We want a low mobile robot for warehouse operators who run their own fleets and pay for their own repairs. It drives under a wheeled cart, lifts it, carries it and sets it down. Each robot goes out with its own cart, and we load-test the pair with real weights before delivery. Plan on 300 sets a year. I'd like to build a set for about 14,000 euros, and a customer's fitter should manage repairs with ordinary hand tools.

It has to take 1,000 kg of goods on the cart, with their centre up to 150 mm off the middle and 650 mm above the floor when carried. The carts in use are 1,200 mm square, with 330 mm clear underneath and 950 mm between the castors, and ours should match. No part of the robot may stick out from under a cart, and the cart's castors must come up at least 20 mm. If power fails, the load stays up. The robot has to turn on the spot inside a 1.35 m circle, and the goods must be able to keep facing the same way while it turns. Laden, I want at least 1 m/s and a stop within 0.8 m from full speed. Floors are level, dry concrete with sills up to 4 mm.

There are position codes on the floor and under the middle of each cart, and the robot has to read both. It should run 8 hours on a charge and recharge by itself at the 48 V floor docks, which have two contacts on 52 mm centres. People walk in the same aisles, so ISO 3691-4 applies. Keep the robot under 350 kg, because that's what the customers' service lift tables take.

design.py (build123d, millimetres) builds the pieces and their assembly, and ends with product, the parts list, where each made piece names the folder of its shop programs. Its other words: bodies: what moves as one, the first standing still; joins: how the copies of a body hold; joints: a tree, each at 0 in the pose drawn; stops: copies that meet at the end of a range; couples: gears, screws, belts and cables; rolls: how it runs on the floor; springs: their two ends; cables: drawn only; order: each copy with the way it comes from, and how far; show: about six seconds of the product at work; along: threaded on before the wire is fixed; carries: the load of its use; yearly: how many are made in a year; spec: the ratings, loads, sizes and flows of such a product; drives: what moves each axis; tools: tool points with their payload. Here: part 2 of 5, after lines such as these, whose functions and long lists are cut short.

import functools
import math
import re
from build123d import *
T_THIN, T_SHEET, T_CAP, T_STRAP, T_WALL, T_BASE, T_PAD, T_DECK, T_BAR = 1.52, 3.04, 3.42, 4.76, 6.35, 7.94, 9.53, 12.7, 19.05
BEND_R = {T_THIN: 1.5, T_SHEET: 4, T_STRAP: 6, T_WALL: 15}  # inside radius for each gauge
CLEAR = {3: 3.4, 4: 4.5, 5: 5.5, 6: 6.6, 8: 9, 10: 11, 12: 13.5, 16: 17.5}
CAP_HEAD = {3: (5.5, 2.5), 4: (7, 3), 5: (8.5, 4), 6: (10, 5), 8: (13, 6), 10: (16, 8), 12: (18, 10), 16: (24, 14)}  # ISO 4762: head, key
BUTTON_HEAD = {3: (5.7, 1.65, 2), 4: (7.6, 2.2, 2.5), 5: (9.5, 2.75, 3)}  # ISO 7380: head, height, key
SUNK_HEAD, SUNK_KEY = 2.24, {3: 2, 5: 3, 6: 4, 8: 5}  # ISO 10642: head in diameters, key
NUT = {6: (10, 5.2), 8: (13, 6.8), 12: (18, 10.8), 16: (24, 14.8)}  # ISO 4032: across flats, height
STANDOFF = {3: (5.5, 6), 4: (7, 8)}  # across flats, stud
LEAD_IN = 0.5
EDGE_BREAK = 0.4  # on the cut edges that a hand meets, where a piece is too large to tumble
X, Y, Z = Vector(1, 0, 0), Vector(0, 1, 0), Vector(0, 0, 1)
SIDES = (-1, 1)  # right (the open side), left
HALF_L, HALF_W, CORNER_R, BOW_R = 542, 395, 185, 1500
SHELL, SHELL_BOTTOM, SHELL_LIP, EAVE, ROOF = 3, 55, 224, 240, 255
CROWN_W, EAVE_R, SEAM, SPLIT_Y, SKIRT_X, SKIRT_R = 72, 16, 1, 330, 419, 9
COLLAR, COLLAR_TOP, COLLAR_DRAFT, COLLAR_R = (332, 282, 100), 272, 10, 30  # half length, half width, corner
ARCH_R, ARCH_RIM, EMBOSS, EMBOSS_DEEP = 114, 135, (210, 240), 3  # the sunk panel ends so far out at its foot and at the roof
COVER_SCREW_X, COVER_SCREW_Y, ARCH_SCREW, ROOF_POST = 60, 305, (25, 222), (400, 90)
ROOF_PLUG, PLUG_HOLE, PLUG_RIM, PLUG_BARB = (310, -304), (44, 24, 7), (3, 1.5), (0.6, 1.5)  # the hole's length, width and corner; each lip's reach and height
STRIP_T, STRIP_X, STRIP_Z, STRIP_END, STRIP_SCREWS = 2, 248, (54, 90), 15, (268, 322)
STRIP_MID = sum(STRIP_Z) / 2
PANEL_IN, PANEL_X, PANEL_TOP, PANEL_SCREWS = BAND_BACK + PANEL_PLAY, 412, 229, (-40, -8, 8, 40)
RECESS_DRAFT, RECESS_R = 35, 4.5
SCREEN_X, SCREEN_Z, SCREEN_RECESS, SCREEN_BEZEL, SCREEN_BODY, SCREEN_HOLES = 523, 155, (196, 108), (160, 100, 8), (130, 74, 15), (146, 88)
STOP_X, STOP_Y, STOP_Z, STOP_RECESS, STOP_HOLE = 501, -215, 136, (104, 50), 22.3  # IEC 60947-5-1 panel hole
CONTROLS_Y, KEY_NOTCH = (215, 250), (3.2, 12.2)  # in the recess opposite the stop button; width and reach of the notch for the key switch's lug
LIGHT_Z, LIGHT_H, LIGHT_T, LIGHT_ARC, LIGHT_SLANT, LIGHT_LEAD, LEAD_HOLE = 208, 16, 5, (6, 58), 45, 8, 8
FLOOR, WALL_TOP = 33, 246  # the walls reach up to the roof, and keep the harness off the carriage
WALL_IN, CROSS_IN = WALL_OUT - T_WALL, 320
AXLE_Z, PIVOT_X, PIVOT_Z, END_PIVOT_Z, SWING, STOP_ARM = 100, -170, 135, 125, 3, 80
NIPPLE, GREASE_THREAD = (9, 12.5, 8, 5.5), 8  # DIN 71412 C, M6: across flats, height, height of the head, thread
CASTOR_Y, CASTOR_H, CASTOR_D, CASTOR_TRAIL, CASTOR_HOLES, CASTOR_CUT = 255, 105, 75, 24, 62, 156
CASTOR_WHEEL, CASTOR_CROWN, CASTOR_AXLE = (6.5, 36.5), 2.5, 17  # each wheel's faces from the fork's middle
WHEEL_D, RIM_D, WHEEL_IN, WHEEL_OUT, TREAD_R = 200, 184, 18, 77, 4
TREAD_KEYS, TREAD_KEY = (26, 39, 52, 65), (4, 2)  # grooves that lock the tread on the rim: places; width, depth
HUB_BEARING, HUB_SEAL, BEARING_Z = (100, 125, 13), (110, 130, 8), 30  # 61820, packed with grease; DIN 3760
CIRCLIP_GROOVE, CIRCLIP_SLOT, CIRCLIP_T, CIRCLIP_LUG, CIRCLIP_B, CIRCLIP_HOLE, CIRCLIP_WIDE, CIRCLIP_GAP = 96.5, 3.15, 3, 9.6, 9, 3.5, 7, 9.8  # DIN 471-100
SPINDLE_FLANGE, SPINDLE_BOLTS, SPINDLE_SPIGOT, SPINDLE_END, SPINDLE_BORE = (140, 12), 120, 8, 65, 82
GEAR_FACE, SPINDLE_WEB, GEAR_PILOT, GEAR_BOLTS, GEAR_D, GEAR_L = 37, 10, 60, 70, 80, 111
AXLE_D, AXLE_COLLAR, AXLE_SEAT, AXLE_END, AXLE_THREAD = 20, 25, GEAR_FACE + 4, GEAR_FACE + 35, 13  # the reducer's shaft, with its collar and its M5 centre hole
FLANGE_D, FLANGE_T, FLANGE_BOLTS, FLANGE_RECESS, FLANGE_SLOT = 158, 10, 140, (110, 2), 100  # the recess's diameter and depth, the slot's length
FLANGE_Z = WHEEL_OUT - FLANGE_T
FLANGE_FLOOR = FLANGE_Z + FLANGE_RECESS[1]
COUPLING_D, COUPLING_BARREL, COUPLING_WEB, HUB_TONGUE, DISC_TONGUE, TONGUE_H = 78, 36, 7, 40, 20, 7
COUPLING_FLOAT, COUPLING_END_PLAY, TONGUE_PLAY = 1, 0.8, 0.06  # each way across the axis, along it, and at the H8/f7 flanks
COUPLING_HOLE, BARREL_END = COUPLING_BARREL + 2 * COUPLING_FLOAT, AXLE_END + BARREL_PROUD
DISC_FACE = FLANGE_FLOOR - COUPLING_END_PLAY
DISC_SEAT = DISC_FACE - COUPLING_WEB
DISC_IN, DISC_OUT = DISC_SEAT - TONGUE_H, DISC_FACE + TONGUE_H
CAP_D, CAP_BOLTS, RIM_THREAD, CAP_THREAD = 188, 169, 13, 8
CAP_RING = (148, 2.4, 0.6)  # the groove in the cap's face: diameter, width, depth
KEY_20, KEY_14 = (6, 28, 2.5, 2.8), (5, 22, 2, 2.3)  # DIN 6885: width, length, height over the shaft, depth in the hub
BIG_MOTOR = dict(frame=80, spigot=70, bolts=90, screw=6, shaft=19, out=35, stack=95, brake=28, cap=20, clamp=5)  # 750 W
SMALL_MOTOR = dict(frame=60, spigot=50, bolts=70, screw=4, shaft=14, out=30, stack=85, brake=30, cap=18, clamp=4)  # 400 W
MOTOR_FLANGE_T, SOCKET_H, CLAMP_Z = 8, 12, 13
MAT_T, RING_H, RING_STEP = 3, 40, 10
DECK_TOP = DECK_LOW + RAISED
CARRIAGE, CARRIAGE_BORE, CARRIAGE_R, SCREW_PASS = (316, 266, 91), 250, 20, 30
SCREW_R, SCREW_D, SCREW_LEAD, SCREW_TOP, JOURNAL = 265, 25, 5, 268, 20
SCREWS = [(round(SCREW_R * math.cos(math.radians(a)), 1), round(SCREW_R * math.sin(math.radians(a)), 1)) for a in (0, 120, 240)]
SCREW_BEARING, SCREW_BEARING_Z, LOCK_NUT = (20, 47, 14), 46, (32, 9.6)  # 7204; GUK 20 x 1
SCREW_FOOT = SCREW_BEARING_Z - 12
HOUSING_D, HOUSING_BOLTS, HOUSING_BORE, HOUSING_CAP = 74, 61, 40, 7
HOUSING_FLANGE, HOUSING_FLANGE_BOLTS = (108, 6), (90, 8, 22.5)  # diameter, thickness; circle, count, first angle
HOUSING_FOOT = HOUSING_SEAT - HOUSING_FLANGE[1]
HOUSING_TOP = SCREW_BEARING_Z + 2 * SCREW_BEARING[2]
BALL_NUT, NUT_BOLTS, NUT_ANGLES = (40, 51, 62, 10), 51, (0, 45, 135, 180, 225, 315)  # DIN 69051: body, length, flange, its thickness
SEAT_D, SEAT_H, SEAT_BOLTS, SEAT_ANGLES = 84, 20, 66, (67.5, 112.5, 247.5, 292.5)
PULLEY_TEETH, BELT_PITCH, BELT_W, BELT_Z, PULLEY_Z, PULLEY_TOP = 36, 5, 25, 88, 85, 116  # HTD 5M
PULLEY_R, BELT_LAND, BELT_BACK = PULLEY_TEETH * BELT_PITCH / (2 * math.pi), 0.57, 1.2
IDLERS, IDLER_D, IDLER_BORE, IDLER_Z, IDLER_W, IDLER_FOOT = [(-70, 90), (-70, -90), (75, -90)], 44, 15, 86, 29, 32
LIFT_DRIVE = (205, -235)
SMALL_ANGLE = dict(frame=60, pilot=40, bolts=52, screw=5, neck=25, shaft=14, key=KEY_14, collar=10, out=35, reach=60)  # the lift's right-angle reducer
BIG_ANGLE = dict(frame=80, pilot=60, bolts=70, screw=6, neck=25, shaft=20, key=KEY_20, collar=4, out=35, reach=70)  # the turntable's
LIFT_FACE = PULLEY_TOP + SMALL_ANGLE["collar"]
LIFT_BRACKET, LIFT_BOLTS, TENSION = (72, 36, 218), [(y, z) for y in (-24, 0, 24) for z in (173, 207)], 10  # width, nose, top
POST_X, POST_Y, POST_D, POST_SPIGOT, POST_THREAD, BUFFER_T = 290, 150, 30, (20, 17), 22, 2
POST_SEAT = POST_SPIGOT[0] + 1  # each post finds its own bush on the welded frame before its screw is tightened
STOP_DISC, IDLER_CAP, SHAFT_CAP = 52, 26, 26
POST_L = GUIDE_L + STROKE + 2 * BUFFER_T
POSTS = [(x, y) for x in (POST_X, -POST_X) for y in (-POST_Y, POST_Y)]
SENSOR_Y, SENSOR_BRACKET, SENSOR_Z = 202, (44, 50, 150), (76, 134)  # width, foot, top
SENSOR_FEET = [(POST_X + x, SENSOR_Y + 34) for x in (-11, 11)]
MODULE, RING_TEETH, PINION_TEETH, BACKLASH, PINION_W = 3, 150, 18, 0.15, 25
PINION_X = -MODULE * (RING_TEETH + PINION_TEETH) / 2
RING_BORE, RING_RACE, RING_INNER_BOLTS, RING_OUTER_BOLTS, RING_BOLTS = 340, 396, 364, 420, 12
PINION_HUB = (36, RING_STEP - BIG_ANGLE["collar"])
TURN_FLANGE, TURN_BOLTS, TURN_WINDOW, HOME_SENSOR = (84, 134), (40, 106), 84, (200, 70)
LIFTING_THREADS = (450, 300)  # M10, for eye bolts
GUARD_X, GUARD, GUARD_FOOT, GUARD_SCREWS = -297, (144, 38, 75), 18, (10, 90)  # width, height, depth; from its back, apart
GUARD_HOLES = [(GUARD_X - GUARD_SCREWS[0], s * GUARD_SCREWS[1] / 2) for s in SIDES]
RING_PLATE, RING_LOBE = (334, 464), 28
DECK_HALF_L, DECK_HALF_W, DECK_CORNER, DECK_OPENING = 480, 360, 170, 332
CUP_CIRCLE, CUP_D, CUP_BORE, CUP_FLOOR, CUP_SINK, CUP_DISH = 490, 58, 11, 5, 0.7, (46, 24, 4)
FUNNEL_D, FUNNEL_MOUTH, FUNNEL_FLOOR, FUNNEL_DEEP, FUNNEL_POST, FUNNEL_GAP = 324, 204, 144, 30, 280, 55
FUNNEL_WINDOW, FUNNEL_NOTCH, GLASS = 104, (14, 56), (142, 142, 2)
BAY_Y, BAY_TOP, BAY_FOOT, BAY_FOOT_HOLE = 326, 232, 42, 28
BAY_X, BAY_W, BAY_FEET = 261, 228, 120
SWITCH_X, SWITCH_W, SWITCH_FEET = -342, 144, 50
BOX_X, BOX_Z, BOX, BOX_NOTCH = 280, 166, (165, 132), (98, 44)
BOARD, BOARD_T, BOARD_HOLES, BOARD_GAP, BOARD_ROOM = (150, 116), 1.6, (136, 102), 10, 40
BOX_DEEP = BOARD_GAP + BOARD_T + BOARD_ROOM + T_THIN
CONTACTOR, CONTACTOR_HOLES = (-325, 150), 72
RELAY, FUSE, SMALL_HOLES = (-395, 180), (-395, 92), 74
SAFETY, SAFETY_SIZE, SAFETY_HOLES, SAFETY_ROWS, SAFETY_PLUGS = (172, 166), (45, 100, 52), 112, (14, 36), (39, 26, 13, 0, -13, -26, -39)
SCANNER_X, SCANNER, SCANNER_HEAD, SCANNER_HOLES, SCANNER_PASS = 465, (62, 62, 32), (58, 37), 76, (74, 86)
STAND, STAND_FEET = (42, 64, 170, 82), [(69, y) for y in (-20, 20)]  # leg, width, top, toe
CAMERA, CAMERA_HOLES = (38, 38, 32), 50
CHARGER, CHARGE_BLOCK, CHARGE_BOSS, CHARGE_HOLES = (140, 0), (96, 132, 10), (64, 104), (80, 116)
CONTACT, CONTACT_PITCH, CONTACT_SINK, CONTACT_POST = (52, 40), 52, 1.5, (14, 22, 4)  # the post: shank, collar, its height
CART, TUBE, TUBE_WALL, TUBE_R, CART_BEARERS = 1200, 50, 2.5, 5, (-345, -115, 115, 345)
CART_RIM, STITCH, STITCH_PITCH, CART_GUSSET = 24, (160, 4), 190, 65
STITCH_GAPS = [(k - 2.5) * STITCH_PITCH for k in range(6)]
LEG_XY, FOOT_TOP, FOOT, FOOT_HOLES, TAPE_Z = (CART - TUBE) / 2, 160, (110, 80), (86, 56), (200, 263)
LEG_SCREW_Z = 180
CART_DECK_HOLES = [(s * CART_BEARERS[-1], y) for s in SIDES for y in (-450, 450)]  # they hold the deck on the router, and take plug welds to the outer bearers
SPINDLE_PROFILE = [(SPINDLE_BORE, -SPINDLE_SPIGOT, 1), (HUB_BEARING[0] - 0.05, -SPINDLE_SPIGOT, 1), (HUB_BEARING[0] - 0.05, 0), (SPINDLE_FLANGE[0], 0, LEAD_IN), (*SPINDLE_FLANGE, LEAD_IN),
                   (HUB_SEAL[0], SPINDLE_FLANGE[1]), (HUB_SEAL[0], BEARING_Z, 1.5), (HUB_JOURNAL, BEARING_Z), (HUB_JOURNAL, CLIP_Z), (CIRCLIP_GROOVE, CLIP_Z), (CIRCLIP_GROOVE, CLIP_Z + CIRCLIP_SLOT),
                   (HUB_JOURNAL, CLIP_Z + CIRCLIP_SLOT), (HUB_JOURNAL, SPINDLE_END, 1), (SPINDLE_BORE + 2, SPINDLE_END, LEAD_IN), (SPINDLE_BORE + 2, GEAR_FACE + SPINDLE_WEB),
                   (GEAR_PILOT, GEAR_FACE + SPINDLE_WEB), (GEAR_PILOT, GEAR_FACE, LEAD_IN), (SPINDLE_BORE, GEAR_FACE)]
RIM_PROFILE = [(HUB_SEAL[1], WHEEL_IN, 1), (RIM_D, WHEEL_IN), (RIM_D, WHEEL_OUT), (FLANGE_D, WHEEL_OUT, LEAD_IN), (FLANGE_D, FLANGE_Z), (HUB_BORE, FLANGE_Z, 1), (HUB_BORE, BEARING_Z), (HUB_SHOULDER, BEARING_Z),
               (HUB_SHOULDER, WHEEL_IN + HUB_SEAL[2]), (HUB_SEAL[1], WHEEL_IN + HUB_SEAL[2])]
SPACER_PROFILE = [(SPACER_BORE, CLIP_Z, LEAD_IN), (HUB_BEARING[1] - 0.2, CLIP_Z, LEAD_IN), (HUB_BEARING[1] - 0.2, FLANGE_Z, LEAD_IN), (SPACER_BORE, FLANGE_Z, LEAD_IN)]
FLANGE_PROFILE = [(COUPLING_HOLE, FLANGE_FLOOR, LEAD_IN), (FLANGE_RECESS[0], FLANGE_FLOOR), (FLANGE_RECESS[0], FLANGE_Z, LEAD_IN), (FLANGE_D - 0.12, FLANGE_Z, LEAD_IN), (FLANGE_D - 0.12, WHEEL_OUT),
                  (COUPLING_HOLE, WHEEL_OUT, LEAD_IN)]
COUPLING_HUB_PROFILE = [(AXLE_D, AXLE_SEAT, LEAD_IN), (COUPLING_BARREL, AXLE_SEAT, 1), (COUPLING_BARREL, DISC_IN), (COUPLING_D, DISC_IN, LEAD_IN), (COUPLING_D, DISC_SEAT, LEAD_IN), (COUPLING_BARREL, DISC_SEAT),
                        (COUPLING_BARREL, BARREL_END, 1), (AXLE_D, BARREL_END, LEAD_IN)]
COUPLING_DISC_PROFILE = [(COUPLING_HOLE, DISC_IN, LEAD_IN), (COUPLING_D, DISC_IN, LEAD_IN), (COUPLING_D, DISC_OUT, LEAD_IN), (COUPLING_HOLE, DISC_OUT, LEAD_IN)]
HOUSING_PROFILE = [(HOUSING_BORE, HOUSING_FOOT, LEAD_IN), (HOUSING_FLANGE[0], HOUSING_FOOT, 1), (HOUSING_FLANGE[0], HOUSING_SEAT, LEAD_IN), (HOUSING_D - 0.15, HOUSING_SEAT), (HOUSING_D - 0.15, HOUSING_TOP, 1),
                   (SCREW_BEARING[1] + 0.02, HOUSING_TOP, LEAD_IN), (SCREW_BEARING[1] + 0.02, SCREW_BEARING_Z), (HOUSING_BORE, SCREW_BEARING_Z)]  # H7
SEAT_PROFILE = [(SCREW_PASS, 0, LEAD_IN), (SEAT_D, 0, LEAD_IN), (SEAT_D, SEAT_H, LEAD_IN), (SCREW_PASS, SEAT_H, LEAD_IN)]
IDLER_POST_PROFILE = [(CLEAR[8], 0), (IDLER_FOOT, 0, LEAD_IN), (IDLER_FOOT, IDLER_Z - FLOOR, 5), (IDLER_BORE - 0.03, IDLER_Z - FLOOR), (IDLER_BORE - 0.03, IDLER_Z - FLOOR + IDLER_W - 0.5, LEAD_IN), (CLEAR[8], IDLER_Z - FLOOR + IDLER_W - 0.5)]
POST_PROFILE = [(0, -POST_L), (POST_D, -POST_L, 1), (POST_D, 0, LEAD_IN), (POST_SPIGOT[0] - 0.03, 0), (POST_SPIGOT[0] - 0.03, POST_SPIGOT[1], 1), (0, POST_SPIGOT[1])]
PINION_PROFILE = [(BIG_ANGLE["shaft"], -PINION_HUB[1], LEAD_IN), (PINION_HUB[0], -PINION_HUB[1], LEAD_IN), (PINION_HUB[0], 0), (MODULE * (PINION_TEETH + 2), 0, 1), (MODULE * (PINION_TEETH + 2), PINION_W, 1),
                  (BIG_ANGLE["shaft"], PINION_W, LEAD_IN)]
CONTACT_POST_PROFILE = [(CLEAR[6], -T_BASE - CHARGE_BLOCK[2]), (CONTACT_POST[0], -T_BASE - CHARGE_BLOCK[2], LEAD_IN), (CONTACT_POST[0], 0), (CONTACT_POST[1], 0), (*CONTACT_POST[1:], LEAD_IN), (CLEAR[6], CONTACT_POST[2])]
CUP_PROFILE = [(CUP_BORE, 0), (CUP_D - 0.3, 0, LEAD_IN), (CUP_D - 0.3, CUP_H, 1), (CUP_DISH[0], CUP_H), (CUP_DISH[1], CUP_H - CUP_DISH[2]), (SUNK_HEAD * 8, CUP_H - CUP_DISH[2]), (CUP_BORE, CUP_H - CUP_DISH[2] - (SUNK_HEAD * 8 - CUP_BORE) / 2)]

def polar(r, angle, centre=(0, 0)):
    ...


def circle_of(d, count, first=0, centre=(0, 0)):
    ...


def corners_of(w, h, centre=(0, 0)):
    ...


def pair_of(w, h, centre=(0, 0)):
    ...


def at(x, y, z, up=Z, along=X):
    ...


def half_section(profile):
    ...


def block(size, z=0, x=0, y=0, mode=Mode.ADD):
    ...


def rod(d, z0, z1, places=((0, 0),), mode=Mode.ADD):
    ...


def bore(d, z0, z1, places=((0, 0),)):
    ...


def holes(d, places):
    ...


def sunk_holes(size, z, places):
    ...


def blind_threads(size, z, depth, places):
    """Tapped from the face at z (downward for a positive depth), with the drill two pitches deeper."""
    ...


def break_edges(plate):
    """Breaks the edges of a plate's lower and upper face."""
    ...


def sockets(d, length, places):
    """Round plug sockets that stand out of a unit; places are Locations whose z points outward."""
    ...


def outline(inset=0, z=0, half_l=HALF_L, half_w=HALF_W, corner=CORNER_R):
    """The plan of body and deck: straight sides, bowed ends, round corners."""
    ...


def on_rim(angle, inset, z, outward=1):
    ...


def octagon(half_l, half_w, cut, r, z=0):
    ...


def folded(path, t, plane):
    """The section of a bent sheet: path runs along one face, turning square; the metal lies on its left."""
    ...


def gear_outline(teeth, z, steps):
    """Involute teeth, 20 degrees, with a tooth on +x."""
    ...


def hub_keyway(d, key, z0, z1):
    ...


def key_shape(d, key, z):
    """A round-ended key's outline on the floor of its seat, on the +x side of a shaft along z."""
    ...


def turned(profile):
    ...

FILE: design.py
# ================================================================ drive wheels
def make_spindle():
    with BuildPart() as spindle:
        revolve(half_section(SPINDLE_PROFILE), Axis.Z)
        holes(8, circle_of(SPINDLE_BOLTS, 6))
        holes(CLEAR[6], circle_of(GEAR_BOLTS, 4, 45))
    return spindle.part


def tread_keys(mode):
    wide, deep = TREAD_KEY
    for z in TREAD_KEYS:
        revolve(half_section([(RIM_D - 2 * deep, z), (RIM_D, z), (RIM_D, z + wide), (RIM_D - 2 * deep, z + wide)]), Axis.Z, mode=mode)


def make_wheel_rim():
    with BuildPart() as rim:
        revolve(half_section(RIM_PROFILE), Axis.Z)
        tread_keys(Mode.SUBTRACT)
        blind_threads(6, FLANGE_Z, RIM_THREAD, circle_of(FLANGE_BOLTS, 6))
        blind_threads(3, WHEEL_OUT, CAP_THREAD, circle_of(CAP_BOLTS, 6, 30))
    return rim.part


def make_tread():
    with BuildPart() as tread:
        rod(WHEEL_D, WHEEL_IN, WHEEL_OUT)
        fillet(tread.edges().filter_by(GeomType.CIRCLE), TREAD_R)
        bore(RIM_D, WHEEL_IN, WHEEL_OUT)
        tread_keys(Mode.ADD)
    return tread.part


def make_bearing_spacer():
    return turned(SPACER_PROFILE)


def leave_tongue(width, foot, plane):
    """Cuts a coupling part away on both sides of a tongue, which runs square to the plane and has a lead-in on each flank."""
    half, top = (width - TONGUE_PLAY) / 2, foot + TONGUE_H
    with BuildSketch(plane) as sides:
        Polygon((half, foot), (COUPLING_D, foot), (COUPLING_D, top), (half - LEAD_IN, top), (half, top - LEAD_IN), align=None)
        mirror(about=Plane.YZ)
    extrude(sides.sketch, COUPLING_D, both=True, mode=Mode.SUBTRACT)


def make_coupling_hub():
    with BuildPart() as hub:
        revolve(half_section(COUPLING_HUB_PROFILE), Axis.Z)
        leave_tongue(HUB_TONGUE, DISC_IN, Plane.YZ)
        hub_keyway(AXLE_D, KEY_20, AXLE_SEAT, BARREL_END)
    return hub.part


def make_coupling_disc():
    flank = [(HUB_TONGUE / 2 + LEAD_IN, DISC_IN), (HUB_TONGUE / 2, DISC_IN + LEAD_IN), (HUB_TONGUE / 2, DISC_SEAT)]
    with BuildPart() as disc:
        revolve(half_section(COUPLING_DISC_PROFILE), Axis.Z)
        leave_tongue(DISC_TONGUE, DISC_FACE, Plane.XZ)
        with BuildSketch(Plane.YZ):  # the groove for the hub's tongue
            Polygon(*flank, *[(-y, z) for y, z in flank[::-1]], align=None)
        extrude(amount=COUPLING_D, both=True, mode=Mode.SUBTRACT)
    return disc.part


def make_drive_flange():
    with BuildPart() as flange:
        revolve(half_section(FLANGE_PROFILE), Axis.Z)
        with BuildSketch(Plane.XY.offset(FLANGE_FLOOR)):  # the slot for the disc's tongue
            SlotOverall(FLANGE_SLOT, DISC_TONGUE, rotation=90)
        extrude(amount=FLANGE_T, mode=Mode.SUBTRACT)
        with BuildSketch(Plane.XY.offset(FLANGE_FLOOR)):  # its lead-in
            SlotOverall(FLANGE_SLOT + 2 * LEAD_IN, DISC_TONGUE + 2 * LEAD_IN, rotation=90)
        extrude(amount=LEAD_IN, taper=45, mode=Mode.SUBTRACT)
        sunk_holes(6, WHEEL_OUT, circle_of(FLANGE_BOLTS, 6))
    return flange.part


def make_hub_cap():
    ring, wide, deep = CAP_RING
    with BuildPart() as cap:
        rod(CAP_D, 0, T_SHEET)
        revolve(half_section([(ring - wide, T_SHEET - deep), (ring + wide, T_SHEET - deep), (ring + wide, T_SHEET), (ring - wide, T_SHEET)]), Axis.Z, mode=Mode.SUBTRACT)
        sunk_holes(3, T_SHEET, circle_of(CAP_BOLTS, 6, 30))
    return cap.part


# ================================================================ lift
SEAT_HOLES = [polar(SEAT_BOLTS / 2, a) for a in SEAT_ANGLES]
NUT_HOLES = [polar(NUT_BOLTS / 2, a) for a in NUT_ANGLES]
SEAT_TURNS = (0, 90, 90)  # each seat's screws stand clear of the gear ring and the carriage's edge


def make_screw_housing():
    with BuildPart() as housing:
        revolve(half_section(HOUSING_PROFILE), Axis.Z)
        with Locations(*[at(x, y, HOUSING_FOOT, -Z) for x, y in circle_of(HOUSING_BOLTS, 4, 45) + circle_of(*HOUSING_FLANGE_BOLTS)]):
            CounterSinkHole(CLEAR[6] / 2, SUNK_HEAD * 6 / 2, counter_sink_angle=90)
    return housing.part


def make_bearing_cap():
    with BuildPart() as cap:
        rod(HOUSING_D, 0, T_WALL)
        holes(HOUSING_BORE, [(0, 0)])
        holes(6, circle_of(HOUSING_BOLTS, 4, 45))
    return cap.part


def make_nut_seat():
    with BuildPart() as seat:
        revolve(half_section(SEAT_PROFILE), Axis.Z)
        holes(6, NUT_HOLES)
        holes(8, SEAT_HOLES)
    return seat.part


def make_idler_post():
    return turned(IDLER_POST_PROFILE)


def make_idler_cap():
    with BuildPart() as cap:
        rod(IDLER_CAP, 0, T_PAD)
        holes(CLEAR[8], [(0, 0)])
    return cap.part


def make_shaft_cap():
    with BuildPart() as cap:
        rod(SHAFT_CAP, 0, T_CAP)
        sunk_holes(5, T_CAP, [(0, 0)])
    return cap.part


def make_lift_bracket():
    """The reducer's axis is z; the foot stands against the front wall."""
    wall = CROSS_IN - LIFT_DRIVE[0]
    with BuildPart() as bracket:
        extrude(folded([(-LIFT_BRACKET[1], LIFT_FACE - T_WALL), (wall, LIFT_FACE - T_WALL), (wall, LIFT_BRACKET[2])], T_WALL, Plane.XZ), LIFT_BRACKET[0] / 2, both=True)
        holes(SMALL_ANGLE["pilot"] + 0.3, [(0, 0)])
        holes(CLEAR[5], circle_of(SMALL_ANGLE["bolts"], 4, 45))
        with Locations(*[at(wall, y, z, X, Y) for y, z in LIFT_BOLTS]):
            Hole(6 / 2, 2 * T_WALL)
    return bracket.part


def make_guide_post():
    with BuildPart() as post:
        revolve(half_section(POST_PROFILE), Axis.Z)
        blind_threads(10, POST_SPIGOT[1], POST_THREAD, [(0, 0)])
        blind_threads(10, -POST_L, -POST_THREAD, [(0, 0)])
    return post.part


def make_post_disc():
    with BuildPart() as disc:
        rod(STOP_DISC, 0, T_WALL)
        holes(CLEAR[10], [(0, 0)])
    return disc.part


def make_carriage():
    with BuildPart() as carriage:
        extrude(octagon(*CARRIAGE, CARRIAGE_R), T_BAR)
        holes(CARRIAGE_BORE, [(0, 0)])
        holes(TURN_WINDOW, [(PINION_X, 0)])
        holes(SCREW_PASS, SCREWS)
        holes(POST_SEAT, POSTS)
        holes(CLEAR[8], [polar(SEAT_BOLTS / 2, a + turn, s) for s, turn in zip(SCREWS, SEAT_TURNS) for a in SEAT_ANGLES])
        holes(12, [HOME_SENSOR])
        holes(10, corners_of(*LIFTING_THREADS))
        holes(8, circle_of(RING_INNER_BOLTS, RING_BOLTS, 15))
        holes(6, corners_of(*TURN_BOLTS, (PINION_X, 0)))
        holes(4, circle_of(FUNNEL_POST, 4) + GUARD_HOLES)
    return carriage.part


def make_sensor_bracket():
    with BuildPart() as bracket:
        extrude(folded([(0, SENSOR_BRACKET[2] - FLOOR), (0, 0), (SENSOR_BRACKET[1], 0)], T_SHEET, Plane.YZ), SENSOR_BRACKET[0] / 2, both=True)
        holes(CLEAR[5], [(x - POST_X, y - SENSOR_Y) for x, y in SENSOR_FEET])
        with Locations(*[at(0, 0, z - FLOOR, Y) for z in SENSOR_Z]):
            Hole(12 / 2, 2 * T_SHEET)  # M12 x 1, for the sensors
    return bracket.part


# ================================================================ turntable and deck
CUPS = circle_of(CUP_CIRCLE, 4)


def make_turn_flange():
    with BuildPart() as flange:
        with BuildSketch():
            RectangleRounded(*TURN_FLANGE, 10)
            with Locations(*corners_of(*TURN_BOLTS)):  # slots to set the backlash
                SlotCenterToCenter(3, CLEAR[6], mode=Mode.SUBTRACT)
        extrude(amount=T_WALL)
        holes(BIG_ANGLE["pilot"] + 0.3, [(0, 0)])
        sunk_holes(6, T_WALL, circle_of(BIG_ANGLE["bolts"], 4, 45))
    return flange.part


def make_pinion():
    with BuildPart() as pinion:
        revolve(half_section(PINION_PROFILE), Axis.Z)
        extrude(gear_outline(PINION_TEETH, -PINION_HUB[1], 5), PINION_HUB[1] + PINION_W, mode=Mode.INTERSECT)
        hub_keyway(BIG_ANGLE["shaft"], KEY_20, -PINION_HUB[1], PINION_W)
    return pinion.part


def make_pinion_guard():
    """Its back lies at z = 0 and y runs up it; the wings reach in to the gear ring, and the deck closes the top."""
    (width, high, deep), edge = GUARD, BEND_R[T_THIN] + T_THIN + 1
    with BuildPart() as guard:
        extrude(folded([(-width / 2, deep), (-width / 2, 0), (width / 2, 0), (width / 2, deep)], T_THIN, Plane.XZ.offset(-edge)), high - edge, dir=Y)
        extrude(folded([(high, T_THIN), (0, T_THIN), (0, -GUARD_FOOT)], T_THIN, Plane.YZ), width / 2 - edge, both=True)
        with Locations(*[at(y, 0, x - GUARD_X, Y) for x, y in GUARD_HOLES]):
            Hole(CLEAR[4] / 2, 2 * T_THIN)
    return guard.part


def make_ring_plate():
    with BuildPart() as plate:
        with BuildSketch() as plan:
            Circle(RING_PLATE[1] / 2)
            with Locations(*CUPS):
                Circle(RING_LOBE)
            fillet([v for v in plan.vertices() if abs(math.hypot(v.X, v.Y) - RING_PLATE[1] / 2) < 0.01 and abs(v.Y) > 1], 15)
        extrude(amount=T_PAD)
        holes(RING_PLATE[0], [(0, 0)])
        holes(8, CUPS)
        sunk_holes(8, T_PAD, circle_of(RING_OUTER_BOLTS, RING_BOLTS))
    return plate.part


def make_deck():
    with BuildPart() as deck:
        extrude(outline(0, 0, DECK_HALF_L, DECK_HALF_W, DECK_CORNER), T_DECK)
        holes(DECK_OPENING, [(0, 0)])
        break_edges(deck)
        with Locations(*[(x, y, T_DECK) for x, y in CUPS]):
            CounterBoreHole(CLEAR[8] / 2, CUP_D / 2, T_DECK - CUP_FLOOR)
    return deck.part


def make_deck_mat():
    with BuildPart() as mat:
        extrude(outline(2, 0, DECK_HALF_L, DECK_HALF_W, DECK_CORNER), MAT_T)
        holes(DECK_OPENING + 4, [(0, 0)])
        holes(CUP_D + 2, CUPS)
    return mat.part


def make_deck_cup():
    return turned(CUP_PROFILE)


def funnel_form(grow):
    """What the formed sheet lies on, seen as a solid above the funnel's upper face (grow 0) or its lower face."""
    slope = (FUNNEL_MOUTH - FUNNEL_FLOOR) / 2 / FUNNEL_DEEP
    side = grow * (math.hypot(1, slope) - slope)
    with BuildPart() as form:
        for size, z in ((FUNNEL_MOUTH, SHELL), (FUNNEL_FLOOR, SHELL - FUNNEL_DEEP)):
            with BuildSketch(Plane.XY.offset(z - grow)):
                RectangleRounded(size + 2 * side, size + 2 * side, 12 + side)
        loft()
        block((FUNNEL_D + 60, FUNNEL_D + 60, 20), SHELL - grow)
    return form.part


def funnel_window():
    with BuildSketch() as window:
        Rectangle(FUNNEL_WINDOW, FUNNEL_WINDOW)
        with Locations((FUNNEL_WINDOW / 2, 0)):
            Rectangle(2 * FUNNEL_NOTCH[0], FUNNEL_NOTCH[1])
        fillet(window.vertices(), 6)
    return window.sketch


def make_camera_funnel():
    with BuildPart() as funnel:
        add(funnel_form(SHELL))
        add(funnel_form(0), mode=Mode.SUBTRACT)
        rod(FUNNEL_D, -FUNNEL_DEEP - 1, SHELL, mode=Mode.INTERSECT)
        extrude(funnel_window(), -FUNNEL_DEEP - 1, mode=Mode.SUBTRACT)
        holes(CLEAR[4], circle_of(FUNNEL_POST, 4))
    return funnel.part


def make_camera_glass():
    with BuildPart() as glass:
        block(GLASS)
        fillet(glass.edges().filter_by(Axis.Z), 12)
    return glass.part


def make_camera_stand():
    leg, width, top, toe = STAND
    roof = top - FLOOR - T_SHEET
    with BuildPart() as stand:
        extrude(folded([(-width / 2, roof), (leg, roof), (leg, 0), (toe, 0)], T_SHEET, Plane.XZ), width / 2, both=True)
        holes(CLEAR[5], STAND_FEET)
        holes(3, circle_of(CAMERA_HOLES, 4))
    return stand.part

# ================================================================ electrics
def upright_bracket(width, feet):
    """It stands on z = 0 with its back at y = 0; foot and equipment are on the -y side."""
    with BuildPart() as bracket:
        extrude(folded([(-BAY_FOOT, 0), (0, 0), (0, BAY_TOP - FLOOR)], T_STRAP, Plane.YZ), width / 2, both=True)
        chamfer(bracket.edges().filter_by(Axis.Z).group_by(Axis.Y)[0], 12)
        fillet(bracket.edges().filter_by(Axis.Y).group_by(Axis.Z)[-1], 8)
        holes(CLEAR[6], pair_of(feet, 0, (0, -BAY_FOOT_HOLE)))
    return bracket.part


BOX_HOLES = corners_of(*BOARD_HOLES, (BOX_X - BAY_X, BOX_Z - FLOOR))
SWITCH_HOLES = [p for w, h, (x, z) in ((CONTACTOR_HOLES, 0, CONTACTOR), (0, SMALL_HOLES, RELAY), (0, SMALL_HOLES, FUSE)) for p in pair_of(w, h, (x - SWITCH_X, z - FLOOR))]


def make_bay_bracket():
    with BuildPart() as bracket:
        add(upright_bracket(BAY_W, BAY_FEET))
        with Locations(*[at(x, 0, z, Y) for x, z in BOX_HOLES]):
            Hole(3 / 2, 2 * T_STRAP)
        with Locations(*[at(x, 0, z, Y) for x, z in pair_of(0, SAFETY_HOLES, (SAFETY[0] - BAY_X, SAFETY[1] - FLOOR))]):
            Hole(4 / 2, 2 * T_STRAP)
    return bracket.part


def make_switch_bracket():
    with BuildPart() as bracket:
        add(upright_bracket(SWITCH_W, SWITCH_FEET))
        with Locations(*[at(x, 0, z, Y) for x, z in SWITCH_HOLES]):
            Hole(4 / 2, 2 * T_STRAP)
    return bracket.part


def make_control_cover():
    """A folded tray, open at z = 0, with relieved corners."""
    (w, h), edge = (BOX[0] / 2, BOX[1] / 2), BEND_R[T_THIN] + T_THIN + 1
    with BuildPart() as cover:
        extrude(folded([(w, 0), (w, BOX_DEEP), (-w, BOX_DEEP), (-w, 0)], T_THIN, Plane.XZ), h - edge, both=True)
        extrude(folded([(h, 0), (h, BOX_DEEP), (-h, BOX_DEEP), (-h, 0)], T_THIN, Plane.YZ), w - edge, both=True)
        with BuildSketch(Plane.YZ.offset(w)):  # the harness leaves here
            RectangleRounded(BOX_NOTCH[0], 2 * BOX_NOTCH[1], 6)
        extrude(amount=-T_THIN, mode=Mode.SUBTRACT)
        holes(CLEAR[3], corners_of(*BOARD_HOLES))
    return cover.part


def make_control_board():
    with BuildPart() as board:
        block((*BOARD, BOARD_T))
        holes(3.2, corners_of(*BOARD_HOLES))
    return board.part


CONTACTS = pair_of(0, CONTACT_PITCH)


def make_charge_block():
    with BuildPart() as insulator:
        with BuildSketch():
            RectangleRounded(*CHARGE_BLOCK[:2], 8)
        extrude(amount=CHARGE_BLOCK[2])
        with BuildSketch():
            RectangleRounded(*CHARGE_BOSS, 8)
        extrude(amount=-T_BASE - CONTACT_SINK)
        with BuildSketch(Plane.XY.offset(-T_BASE)):  # pockets keep the contacts from turning
            with Locations(*CONTACTS):
                RectangleRounded(CONTACT[0] + 0.4, CONTACT[1] + 0.4, 7)
        extrude(amount=-CONTACT_SINK, mode=Mode.SUBTRACT)
        holes(CONTACT_POST[0] + 0.5, CONTACTS)
        holes(CLEAR[5], corners_of(*CHARGE_HOLES))
    return insulator.part


def make_charge_contact():
    with BuildPart() as contact:
        with BuildSketch():
            RectangleRounded(*CONTACT, 7)
        extrude(amount=T_STRAP)
        sunk_holes(6, T_STRAP, [(0, 0)])
    return contact.part


def make_contact_post():
    """It lies between contact and lug, so that the screw clamps only metal."""
    return turned(CONTACT_POST_PROFILE)


# ================================================================ covers
@functools.cache
def skin(wall):
    """The white shell as one solid, or the room inside it: upright sides, a round eave, a shallow crown."""
    slope = (ROOF - EAVE) / CROWN_W
    eave = EAVE + wall * (slope - math.hypot(1, slope))
    with BuildPart() as body:
        extrude(outline(wall, FLOOR - wall), ROOF - FLOOR)
        top = body.faces().sort_by(Axis.Z)[-1]
        chamfer(top.edges(), (ROOF - wall - eave) / slope, ROOF - wall - eave, reference=top)
        fillet([e for e in body.edges() if abs(e.bounding_box().min.Z - eave) < 0.01 and e.bounding_box().size.Z < 0.01], EAVE_R - wall)
    return body.part


def collar_form(wall, top):
    lean = math.tan(math.radians(COLLAR_DRAFT))
    with BuildPart() as collar:
        for z in (EAVE, top):
            inset = (z - ROOF) * lean + wall * math.hypot(1, lean)
            with BuildSketch(Plane.XY.offset(z)):
                add(octagon(COLLAR[0] - inset, COLLAR[1] - inset, COLLAR[2] - inset * (2 - math.sqrt(2)), COLLAR_R - inset))
        loft()
    return collar.part


ROOF_HOLES = [(x, s * y) for x, y in ((COVER_SCREW_X, COVER_SCREW_Y), ROOF_POST) for s in SIDES]


def make_top_cover():
    with BuildPart() as cover:
        add(skin(0))
        add(collar_form(0, COLLAR_TOP))
        add(skin(SHELL), mode=Mode.SUBTRACT)
        add(collar_form(SHELL, COLLAR_TOP + 1), mode=Mode.SUBTRACT)
        block((HALF_L + 10, 2 * SPLIT_Y, COLLAR_TOP), SHELL_LIP, SEAM + HALF_L / 2 + 5, mode=Mode.INTERSECT)
        with BuildSketch(Plane.XY.offset(SHELL_LIP)):
            with Locations((SCANNER_X, 0)):
                RectangleRounded(*SCANNER_PASS, 8)
            with Locations(ROOF_PLUG):
                RectangleRounded(*PLUG_HOLE)
        extrude(amount=COLLAR_TOP - SHELL_LIP, mode=Mode.SUBTRACT)
        holes(CLEAR[4], ROOF_HOLES)
    return cover.part


def emboss_form(wall):
    """The shallow panel sunk between the wheel arch's rim and a slanted crease, with flanks at 45 degrees."""
    with BuildPart() as emboss:
        for out in (0, EMBOSS_DEEP + wall + 1):
            grow = out + wall * (math.sqrt(2) - 1) - EMBOSS_DEEP
            with BuildSketch(Plane.XZ.offset(EMBOSS_DEEP + wall - out - HALF_W)):
                Polygon((-60, FLOOR), (EMBOSS[0] + grow, FLOOR), (EMBOSS[1] + grow, ROOF), (-60, ROOF), align=None)
                with Locations((0, AXLE_Z)):
                    Circle(ARCH_RIM - grow, mode=Mode.SUBTRACT)
        loft()
    return emboss.part


def side_form(wall):
    with BuildPart() as form:
        add(skin(wall))
        add(emboss_form(wall), mode=Mode.SUBTRACT)
    return form.part


SKIRT_HOLES = [ARCH_SCREW, *((x, STRIP_MID) for x in STRIP_SCREWS)]


def make_front_side_cover():
    with BuildPart() as cover:
        add(side_form(0))
        add(side_form(SHELL), mode=Mode.SUBTRACT)
        with BuildSketch(Plane.XZ.offset(-SPLIT_Y - SEAM)):
            Polygon((SEAM, SHELL_BOTTOM), (SKIRT_X, SHELL_BOTTOM), (SKIRT_X, SHELL_LIP), (HALF_L, SHELL_LIP), (HALF_L, COLLAR_TOP), (SEAM, COLLAR_TOP), align=None)
            fillet(vertices().sort_by_distance((SKIRT_X, SHELL_LIP, 0))[0], SKIRT_R)
            with Locations((0, AXLE_Z)):
                Circle(ARCH_R, mode=Mode.SUBTRACT)
        extrude(amount=HALF_W, dir=Y, mode=Mode.INTERSECT)
        with Locations(*[at(x, HALF_W, z, Y) for x, z in SKIRT_HOLES]):
            Hole(CLEAR[4] / 2, 2 * SHELL)
    return cover.part


def make_rear_side_cover():
    with BuildPart() as cover:
        add(make_front_side_cover())
        mirror(about=Plane.YZ, mode=Mode.REPLACE)
    return cover.part


def panel_form(wall, z0, z1):
    """The end panel as one solid, or the room behind it, with flat recesses for the screen and for the buttons on each side of it."""
    lean, side = math.tan(math.radians(RECESS_DRAFT)), wall * math.tan(math.radians(45 - RECESS_DRAFT / 2))
    with BuildPart() as form:
        extrude(outline(PANEL_IN + wall, z0), z1 - z0)
        for x, y, z, (w, h) in ((SCREEN_X, 0, SCREEN_Z, SCREEN_RECESS), *((STOP_X, s * STOP_Y, STOP_Z, STOP_RECESS) for s in SIDES)):
            for out in (0, 30):
                grow = side + out * lean
                with BuildSketch(Plane((x - wall + out, y, z), x_dir=Y, z_dir=X)):
                    RectangleRounded(w + 2 * grow, h + 2 * grow, 8 + grow)
            loft(mode=Mode.SUBTRACT)
            fillet([e for e in form.edges(Select.NEW) if e.center().X > x - wall + 1], RECESS_R - wall)
    return form.part


def make_end_panel():
    with BuildPart() as panel:
        add(panel_form(0, SHELL_BOTTOM, PANEL_TOP))
        add(panel_form(SHELL, SHELL_BOTTOM - 1, PANEL_TOP + 1), mode=Mode.SUBTRACT)
        split(bisect_by=Plane.YZ.offset(PANEL_X))
        with BuildSketch(Plane((SCREEN_X, 0, SCREEN_Z), x_dir=Y, z_dir=X)):
            RectangleRounded(SCREEN_BODY[0] + 2, SCREEN_BODY[1] + 2, 4)
            with Locations(*corners_of(*SCREEN_HOLES)):
                Circle(CLEAR[3] / 2)
        extrude(amount=2 * SHELL, both=True, mode=Mode.SUBTRACT)
        with BuildSketch(Plane((STOP_X, CONTROLS_Y[0], STOP_Z), x_dir=Y, z_dir=X)):
            SlotCenterPoint((0, KEY_NOTCH[1] / 2), (0, KEY_NOTCH[1]), KEY_NOTCH[0])
        extrude(amount=2 * SHELL, both=True, mode=Mode.SUBTRACT)
        with Locations(*[at(STOP_X, y, STOP_Z, X, Y) for y in (STOP_Y, *CONTROLS_Y)]):
            Hole(STOP_HOLE / 2, 2 * SHELL)
        with Locations(*[on_rim(a, PANEL_IN, STRIP_MID) for a in PANEL_SCREWS]):
            Hole(CLEAR[4] / 2, 2 * SHELL)
        with Locations(*[on_rim(s * LIGHT_LEAD, PANEL_IN, LIGHT_Z) for s in SIDES]):
            Hole(LEAD_HOLE / 2, 2 * SHELL)
    return panel.part


# ================================================================ test cart
def tube(length):
    """Square tube 50 x 50 x 2.5 along x, centred."""
    with BuildPart() as bar:
        with BuildSketch(Plane.YZ):
            RectangleRounded(TUBE, TUBE, TUBE_R)
            RectangleRounded(TUBE - 2 * TUBE_WALL, TUBE - 2 * TUBE_WALL, TUBE_R - TUBE_WALL, mode=Mode.SUBTRACT)
        extrude(amount=length / 2, both=True)
    return bar.part


def make_cart_rail():
    with BuildPart() as rail:
        add(tube(CART))
        for s in (-1, 1):  # mitres; the long side is -y
            split(bisect_by=Plane((s * LEG_XY, 0, 0), z_dir=(-s, -1, 0)))
    return rail.part


def make_cart_bearer():
    return tube(CART - 2 * TUBE)


def make_cart_leg():
    """+x points down the leg."""
    with BuildPart() as leg:
        add(tube(DECK_TOP - FOOT_TOP))
        with Locations(at((DECK_TOP + FOOT_TOP) / 2 - LEG_SCREW_Z, -TUBE / 2, 0, -Y)):
            Hole(6 / 2, 2 * TUBE_WALL)
    return leg.part


def make_cart_gusset():
    with BuildPart() as gusset:
        with BuildSketch():
            Polygon((0, 0), (0, -CART_GUSSET), (4, -CART_GUSSET), (CART_GUSSET, -4), (CART_GUSSET, 0), align=None)
        extrude(amount=T_SHEET)
    return gusset.part


def make_cart_foot():
    with BuildPart() as foot:
        block((*FOOT, T_PAD))
        fillet(foot.edges().filter_by(Axis.Z), 3)
        holes(CLEAR[8], corners_of(*FOOT_HOLES))
        holes(10, [(0, 0)])  # vents the leg
    return foot.part


def make_cart_deck():
    with BuildPart() as deck:
        block((CART, CART, T_SHEET))
        break_edges(deck)
        with Locations(*[(x, y, T_SHEET) for x, y in CART_DECK_HOLES]):
            CounterSinkHole(CLEAR[6] / 2, CLEAR[6] / 2 + EDGE_BREAK, counter_sink_angle=90)
    return deck.part


def make_cart_rim():
    with BuildPart() as rim:
        with BuildSketch():
            Rectangle(CART - T_SHEET, CART_RIM, align=(Align.CENTER, Align.MIN))
            with Locations(*[(x, 0) for x in STITCH_GAPS]):  # gaps between the stitch welds
                Rectangle(STITCH[0], 2 * STITCH[1], mode=Mode.SUBTRACT)
        extrude(amount=T_SHEET)
        chamfer(rim.edges().group_by(Axis.Y)[-1], EDGE_BREAK)
    return rim.part


# ================================================================ standard parts
def key_socket(af, z, depth):
    with BuildSketch(Plane.XY.offset(z)) as hexagon:
        RegularPolygon(af / 2, 6, major_radius=False)
    extrude(hexagon.sketch, -depth, mode=Mode.SUBTRACT)


@functools.cache
def make_screw(name):
    """A socket screw by its standard's name, such as ISO4762 M8x30."""
    standard, size = name.split()
    d, length = map(int, size[1:].split("x"))
    shank = [(0, -length), (d, -length, 0.1 * d)]
    with BuildPart() as screw:
        if standard == "ISO4762":
            revolve(half_section(shank + [(d, 0), (CAP_HEAD[d][0], 0), (CAP_HEAD[d][0], d, 0.1 * d), (0, d)]), Axis.Z)
            key_socket(CAP_HEAD[d][1], d, 0.55 * d)
        elif standard == "ISO7380":
            head, high, key = BUTTON_HEAD[d]
            revolve(half_section(shank + [(d, 0), (head, 0), (head, 0.2 * high), (0.82 * head, 0.7 * high), (0.45 * head, high), (0, high)]), Axis.Z)
            key_socket(key, high, 0.6 * high)
        else:
            revolve(half_section(shank + [(d, (d - SUNK_HEAD * d) / 2), (SUNK_HEAD * d, 0), (0, 0)]), Axis.Z)
            key_socket(SUNK_KEY[d], 0, 0.35 * d)
    return screw.part


def hexagon(af, z0, z1):
    with BuildSketch(Plane.XY.offset(z0)) as section:
        RegularPolygon(af / 2, 6, major_radius=False)
    extrude(section.sketch, z1 - z0)


def make_nut(d):
    with BuildPart() as nut:
        hexagon(NUT[d][0], 0, NUT[d][1])
        holes(d, [(0, 0)])
    return nut.part


def make_washer(inside, outside, t):
    with BuildPart() as washer:
        rod(outside, 0, t)
        bore(inside, 0, t)
    return washer.part


def make_standoff(d, length):
    af, stud = STANDOFF[d]
    with BuildPart() as standoff:
        hexagon(af, 0, length)
        rod(d, -stud, 0)
        bore(d, length - stud, length)
    return standoff.part


def make_key(d, key):
    with BuildPart() as parallel_key:
        extrude(key_shape(d, key, 0), key[0])
    return parallel_key.part


def make_bearing_ring(size, outer, sealed=False):
    d, outside, width = size
    pitch, ball = (d + outside) / 2, (outside - d) / 4
    with BuildPart() as ring:
        with BuildSketch(Plane.XZ):
            low, high = (pitch + 0.6 * ball, outside) if outer else (d, pitch - 0.6 * ball)
            with Locations(((low + high) / 4, width / 2)):
                Rectangle((high - low) / 2, width)
            chamfer(vertices(), 0.4)
            with Locations((pitch / 2, width / 2)):
                Circle(0.52 * ball, mode=Mode.SUBTRACT)
            if sealed:  # a lip on each side, which runs on the inner ring
                with Locations(*[(pitch / 2 + 0.3, z) for z in (0.8, width - 0.8)]):
                    Rectangle(0.6 * ball + 0.5, 0.6)
        revolve(axis=Axis.Z)
    return ring.part


def make_bearing_balls(size):
    d, outside, width = size
    pitch, ball = (d + outside) / 2, (outside - d) / 4
    with BuildPart() as balls:
        rod(pitch + 0.35 * ball, width / 2 - 0.2 * ball, width / 2 + 0.6 * ball)
        bore(pitch - 0.35 * ball, 0, width)
        with Locations((0, 0, width / 2)), PolarLocations(pitch / 2, min(18, int(2 * pitch / ball))):
            Sphere(ball / 2)
    return balls.part


def make_hub_seal():
    d, outside, width = HUB_SEAL
    return turned([(outside, 0, 0.4), (outside, width), (outside - 3, width), (outside - 3, 1.5), (d + 5, 1.5), (d + 4, width - 1), (d, width - 1), (d, width - 2), (d + 2, 0)])


def make_end_cap():
    return turned([(0, 0), (HOUSING_BORE, 0), (HOUSING_BORE, HOUSING_CAP, LEAD_IN), (HOUSING_BORE - 4, HOUSING_CAP), (HOUSING_BORE - 4, 2), (0, 2)])


def make_grease_nipple():
    """Its head points to +x."""
    af, high, neck, thread = NIPPLE
    with BuildPart() as nipple:
        add(turned([(0, -thread), (6, -thread, 0.6), (6, 0), (0, 0)]))
        with BuildSketch():
            RegularPolygon(af / 2, 6, major_radius=False, rotation=30)
        extrude(amount=high)
        add(at(0, 0, neck, X, Y) * turned([(0, 0), (6, 0), (6, 4.5), (4.9, 5.9), (4.9, 7.3), (6.5, 8.3), (6.5, 9.4), (3.2, 12), (2, 12), (2, 11.5), (0, 11.5)]))
        bore(2.5, -thread, neck)
    return nipple.part


def make_circlip():
    inner, across = CIRCLIP_GROOVE / 2, CIRCLIP_GAP / 2 + CIRCLIP_WIDE / 2
    with BuildPart() as ring:
        with BuildSketch() as flat:
            with Locations((0, 0.2 * CIRCLIP_B)):
                Circle(inner + 0.8 * CIRCLIP_B)  # off centre: the ring thins towards its lugs
            with Locations((-across, -0.6 * inner), (across, -0.6 * inner)):
                Rectangle(CIRCLIP_WIDE, inner + CIRCLIP_LUG, align=(Align.CENTER, Align.MAX))
            Circle(inner + CIRCLIP_LUG, mode=Mode.INTERSECT)
            Circle(inner, mode=Mode.SUBTRACT)
            Rectangle(CIRCLIP_GAP, inner + 2 * CIRCLIP_LUG, align=(Align.CENTER, Align.MAX), mode=Mode.SUBTRACT)
            fillet(flat.vertices(), 0.15 * CIRCLIP_B)
            down = math.sqrt((inner + CIRCLIP_LUG - CIRCLIP_HOLE) ** 2 - across**2)
            with Locations((-across, -down), (across, -down)):
                Circle(CIRCLIP_HOLE / 2, mode=Mode.SUBTRACT)  # for the pliers
        extrude(amount=CIRCLIP_T)
    return ring.part


# ================================================================ motors and reducers
def motor_case(m, z0, z1):
    """A length of the motor's body, its corners cut away for the screws."""
    extrude(octagon(m["frame"] / 2, m["frame"] / 2, 0.32 * m["frame"], 2, z0), z1 - z0)


def motor_sockets(m):
    """Where the power lead and the encoder lead end."""
    return (0, m["frame"] / 2, 15 - m["stack"]), (0, m["frame"] / 2, -m["stack"] - m["brake"] - m["cap"] / 2)


def make_stator(m):
    with BuildPart() as stator:
        block((m["frame"], m["frame"], MOTOR_FLANGE_T), -MOTOR_FLANGE_T)
        fillet(stator.edges().filter_by(Axis.Z), 4)
        holes(CLEAR[m["screw"]], circle_of(m["bolts"], 4, 45))
        rod(m["spigot"], 0, 3)
        motor_case(m, -m["stack"], -MOTOR_FLANGE_T)
        sockets(18, SOCKET_H, [at(*motor_sockets(m)[0], Y)])
        bore(m["frame"] / 2 + 1, 12 - m["stack"], -14)
        holes(m["shaft"] + 0.1, [(0, 0)])
    return stator.part


def make_brake(m):
    back = -m["stack"] - m["brake"]
    with BuildPart() as brake:
        motor_case(m, back, -m["stack"])
        bore(0.75 * m["frame"] + 1, -m["stack"] - 10.5, -m["stack"] - 5.5)
        holes(m["shaft"] + 1, [(0, 0)])
    return brake.part


def make_encoder(m):
    front = -m["stack"] - m["brake"]
    with BuildPart() as encoder:
        motor_case(m, front - m["cap"], front)
        sockets(13, SOCKET_H, [at(*motor_sockets(m)[1], Y)])
        bore(0.6 * m["frame"], front - m["cap"] + 6, front)
    return encoder.part


def make_rotor(m):
    back = -m["stack"] - m["brake"]
    with BuildPart() as rotor:
        rod(m["shaft"], back - 8, m["out"])
        rod(m["frame"] / 2, 12.2 - m["stack"], -14.2)  # magnets
        rod(0.7 * m["frame"], -m["stack"] - 10, -m["stack"] - 6)  # brake disc
        rod(0.5 * m["frame"], back - 8, back - 4)  # encoder ring
    return rotor.part


def clamp_screw(m):
    """The seat of the screw across the slit of a reducer's clamping hub, in the motor's frame."""
    return at((m["shaft"] + m["clamp"]) / 2 + 1.5, m["clamp"] + 1, CLAMP_Z, Y)


def clamp_d(m):
    return m["shaft"] + 2 * m["clamp"] + 11


def make_reducer_input(m):
    """The slit clamping hub with the sun pinion, in the motor's frame."""
    with BuildPart() as hub:
        rod(clamp_d(m), 5, m["out"] + 3)
        rod(12, m["out"], m["out"] + SUN)
        bore(m["shaft"], 5, m["out"])
        block((clamp_d(m), 1.5, 2 * CLAMP_Z - 3.5), 0, clamp_d(m) / 2, mode=Mode.SUBTRACT)
        block((clamp_d(m), clamp_d(m), 1.5), 2 * CLAMP_Z - 5, clamp_d(m) / 2, mode=Mode.SUBTRACT)
        with Locations(clamp_screw(m)):
            bore(CAP_HEAD[m["clamp"]][0] + 1, 0, 20)
            bore(CLEAR[m["clamp"]], -m["clamp"] - 1, 0)
            bore(m["clamp"], -25, 0)
    return hub.part


def motor_seat(m):
    """What a reducer has cut away on its motor side: spigot, room for the hub, a way for the clamp's key, four threads."""
    with BuildPart() as room:
        rod(m["spigot"], 0, 4)
        rod(clamp_d(m) + 3, 0, m["out"] + 3.5)
        rod(12.2, 0, m["out"] + SUN + 0.2)
        rod(m["screw"], 0, 14, circle_of(m["bolts"], 4, 45))
        with Locations(clamp_screw(m)):
            rod(CAP_HEAD[m["clamp"]][0] + 1, 0, m["frame"])
    return room.part


DRIVE_MOTOR_SEAT = Pos(0, 0, GEAR_FACE - GEAR_L)
SUN, DRIVE_KEY_Z, SCREW_KEY_Z = 32, (AXLE_SEAT + AXLE_END) / 2, 100


def angle_motor_seat(g):
    return at(g["reach"], 0, -g["neck"] - g["frame"] / 2, -X, Z)


def angle_key_z(g):
    return (g["collar"] + g["out"]) / 2


def make_drive_reducer():
    with BuildPart() as housing:
        rod(GEAR_D, GEAR_FACE - GEAR_L, GEAR_FACE)
        rod(GEAR_PILOT - 0.03, GEAR_FACE, GEAR_FACE + 3)
        block((GEAR_D, GEAR_D, 34), GEAR_FACE - GEAR_L)
        fillet(housing.edges().filter_by(Axis.Z).filter_by(lambda e: abs(e.center().X) > 39 and abs(e.center().Y) > 39), 4)
        bore(62, -14, 20)
        bore(AXLE_COLLAR + 0.1, 20, GEAR_FACE + 3)
        bore(6, GEAR_FACE - 13, GEAR_FACE, circle_of(GEAR_BOLTS, 4, 45))
        add(DRIVE_MOTOR_SEAT * motor_seat(BIG_MOTOR), mode=Mode.SUBTRACT)
    return housing.part


def make_drive_output():
    with BuildPart() as output:
        rod(61, -13.8, 19.8)  # planet carrier
        rod(AXLE_COLLAR, 0, AXLE_SEAT)
        rod(AXLE_D - 0.02, 0, AXLE_END)
        bore(5, AXLE_END - AXLE_THREAD, AXLE_END)
        bore(12.2, -14, -6)
        extrude(key_shape(AXLE_D, KEY_20, DRIVE_KEY_Z), KEY_20[0], mode=Mode.SUBTRACT)
    return output.part


def make_angle_reducer(g):
    with BuildPart() as housing:
        block((g["frame"] / 2 + g["reach"], g["frame"], g["frame"]), -g["neck"] - g["frame"], (g["reach"] - g["frame"] / 2) / 2)
        fillet(housing.edges().filter_by(Axis.Y).group_by(Axis.X)[0].sort_by(Axis.Z)[0], 20)
        rod(g["frame"] - 2, -g["neck"], 0)
        rod(g["pilot"], 0, 3)
        bore(0.7 * g["frame"], 5 - g["neck"] - g["frame"] / 2, -8)
        bore(g["shaft"] + 3.1, -8, 3)
        bore(g["screw"], -11, 0, circle_of(g["bolts"], 4, 45))
        add(angle_motor_seat(g) * motor_seat(SMALL_MOTOR), mode=Mode.SUBTRACT)
    return housing.part


def make_angle_output(g):
    with BuildPart() as output:
        rod(0.7 * g["frame"] - 1, 6.1 - g["neck"] - g["frame"] / 2, -8.2)  # bevel wheel and carrier
        rod(g["shaft"] + 3, -9, g["collar"])
        rod(g["shaft"] - 0.02, 0, g["out"])
        bore(5, g["out"] - 13, g["out"])
        extrude(key_shape(g["shaft"], g["key"], angle_key_z(g)), g["key"][0], mode=Mode.SUBTRACT)
    return output.part


# ================================================================ castors; the origin is on the floor under the swivel
def make_castor_plate():
    with BuildPart() as plate:
        block((84, 84, 8), CASTOR_H - 8)
        fillet(plate.edges().filter_by(Axis.Z), 8)
        holes(CLEAR[8], corners_of(CASTOR_HOLES, CASTOR_HOLES))
        rod(30, CASTOR_H - 18, CASTOR_H - 8)  # king pin
    return plate.part


def make_castor_fork():
    with BuildPart() as fork:
        rod(68, CASTOR_H - 24, CASTOR_H - 8.1)
        with BuildSketch(Plane.XZ):
            Polygon((-32, CASTOR_H - 24), (-CASTOR_TRAIL - 16, 28), (-CASTOR_TRAIL + 14, 22), (30, CASTOR_H - 24), align=None)
        extrude(amount=CASTOR_WHEEL[0] - LEAD_IN, both=True)
        with Locations(at(-CASTOR_TRAIL, 0, CASTOR_D / 2, Y)):
            rod(CASTOR_AXLE, -CASTOR_WHEEL[1], CASTOR_WHEEL[1])
            for s in SIDES:
                rod(CASTOR_AXLE + 8, s * (CASTOR_WHEEL[1] - 3.5), s * CASTOR_WHEEL[1])
        bore(30.1, CASTOR_H - 18.1, CASTOR_H)
    return fork.part


def make_castor_wheel():
    """The two wheels of a castor turn each by itself, and roll round one another on their crowns as it swivels."""
    (inside, outside), hub, r = CASTOR_WHEEL, CASTOR_AXLE / 2 + 0.05, CASTOR_D / 2
    with BuildPart() as wheel:
        with BuildSketch(Plane.XZ):
            with BuildLine():
                Polyline((r - CASTOR_CROWN, inside), (hub, inside), (hub, outside - 4), (r - 11, outside - 4), (r - 9, outside), (r - CASTOR_CROWN, outside))
                ThreePointArc((r - CASTOR_CROWN, outside), (r, (inside + outside) / 2), (r - CASTOR_CROWN, inside))
            make_face()
        revolve(axis=Axis.Z)
    return wheel.part


# ================================================================ lift parts
def make_ball_screw():
    with BuildPart() as screw:
        rod(JOURNAL, SCREW_FOOT, PULLEY_TOP)
        rod(JOURNAL + 0.01, SCREW_BEARING_Z, HOUSING_TOP)  # k5
        rod(SCREW_D, PULLEY_TOP, SCREW_TOP)
        chamfer(screw.edges().group_by(Axis.Z)[-1] + screw.edges().group_by(Axis.Z)[0], 1)
        extrude(key_shape(JOURNAL, KEY_20, SCREW_KEY_Z), KEY_20[0], mode=Mode.SUBTRACT)
    return screw.part


def make_ball_nut():
    body, length, flange, t = BALL_NUT
    with BuildPart() as nut:
        rod(body, -length, 0)
        rod(flange, -t, 0)
        block((flange, 48, length), -length, mode=Mode.INTERSECT)
        holes(SCREW_D, [(0, 0)])
        holes(CLEAR[6], NUT_HOLES)
    return nut.part


def make_lock_nut():
    with BuildPart() as nut:
        revolve(half_section([(JOURNAL, -LOCK_NUT[1]), (LOCK_NUT[0], -LOCK_NUT[1]), (LOCK_NUT[0], 0, 2), (JOURNAL, 0)]), Axis.Z)
        with PolarLocations(LOCK_NUT[0] / 2, 4):
            Box(4, 4, 2 * LOCK_NUT[1], mode=Mode.SUBTRACT)
    return nut.part


def pulley_rim(high):
    tip = 2 * (PULLEY_R - BELT_LAND)
    with BuildPart() as rim:
        rod(tip, 0, high)
        bore(3, 0, high, circle_of(tip - 1.2, PULLEY_TEETH))
        rod(tip + 5, 0, 1.5)
        rod(tip + 5, high - 1.5, high)
    return rim.part


def make_screw_pulley():
    high = PULLEY_TOP - PULLEY_Z
    with BuildPart() as pulley:
        add(pulley_rim(high))
        rod(28, HOUSING_TOP - PULLEY_Z, 0)
        holes(JOURNAL + 0.02, [(0, 0)])
        hub_keyway(JOURNAL, KEY_20, HOUSING_TOP - PULLEY_Z, high)
    return pulley.part


def make_motor_pulley():
    high = PULLEY_TOP - PULLEY_Z
    with BuildPart() as pulley:
        add(pulley_rim(high))
        holes(SMALL_ANGLE["shaft"], [(0, 0)])
        hub_keyway(SMALL_ANGLE["shaft"], KEY_14, 0, high)
        bore(SHAFT_CAP + 2, SMALL_ANGLE["out"] - SMALL_ANGLE["collar"], high)
    return pulley.part


BELT_WHEELS = [(SCREWS[0], 1), (IDLERS[0], -1), (SCREWS[1], 1), (SCREWS[2], 1), (IDLERS[1], -1), (IDLERS[2], -1), (LIFT_DRIVE, 1)]  # -1: on the belt's back


def belt_loop(out):
    """What the belt encloses, that far outside its pitch line."""
    wheels = [(Vector(*c), (PULLEY_R if s > 0 else -IDLER_D / 2 - BELT_BACK) + out) for c, s in BELT_WHEELS]
    normals = [(b - a).normalized().rotate(Axis.Z, -math.degrees(math.acos((ra - rb) / (b - a).length))) for (a, ra), (b, rb) in zip(wheels, wheels[1:] + wheels[:1])]
    with BuildSketch() as loop:
        with BuildLine():
            for k, (c, r) in enumerate(wheels):
                before, after, (c2, r2) = normals[k - 1], normals[k], wheels[(k + 1) % len(wheels)]
                TangentArc(c + before * r, c + after * r, tangent=Z.cross(before))
                Line(c + after * r, c2 + after * r2)
        make_face()
    return loop.sketch


def make_belt():
    with BuildPart() as belt:  # its teeth are left plain
        extrude(belt_loop(BELT_BACK), BELT_W, dir=Z)
        extrude(belt_loop(-BELT_LAND), BELT_W, dir=Z, mode=Mode.SUBTRACT)
    return belt.part


def make_idler_sleeve():
    return turned([(IDLER_BORE, 0), (21, 0), (21, 8), (27, 8), (27, IDLER_W - 8), (21, IDLER_W - 8), (21, IDLER_W), (IDLER_BORE, IDLER_W)])


def make_idler_roller():
    return turned([(21.1, 0.5), (IDLER_D, 0.5, 0.5), (IDLER_D, IDLER_W - 0.5, 0.5), (21.1, IDLER_W - 0.5), (21.1, IDLER_W - 7.9), (27.1, IDLER_W - 7.9), (27.1, 7.9), (21.1, 7.9)])
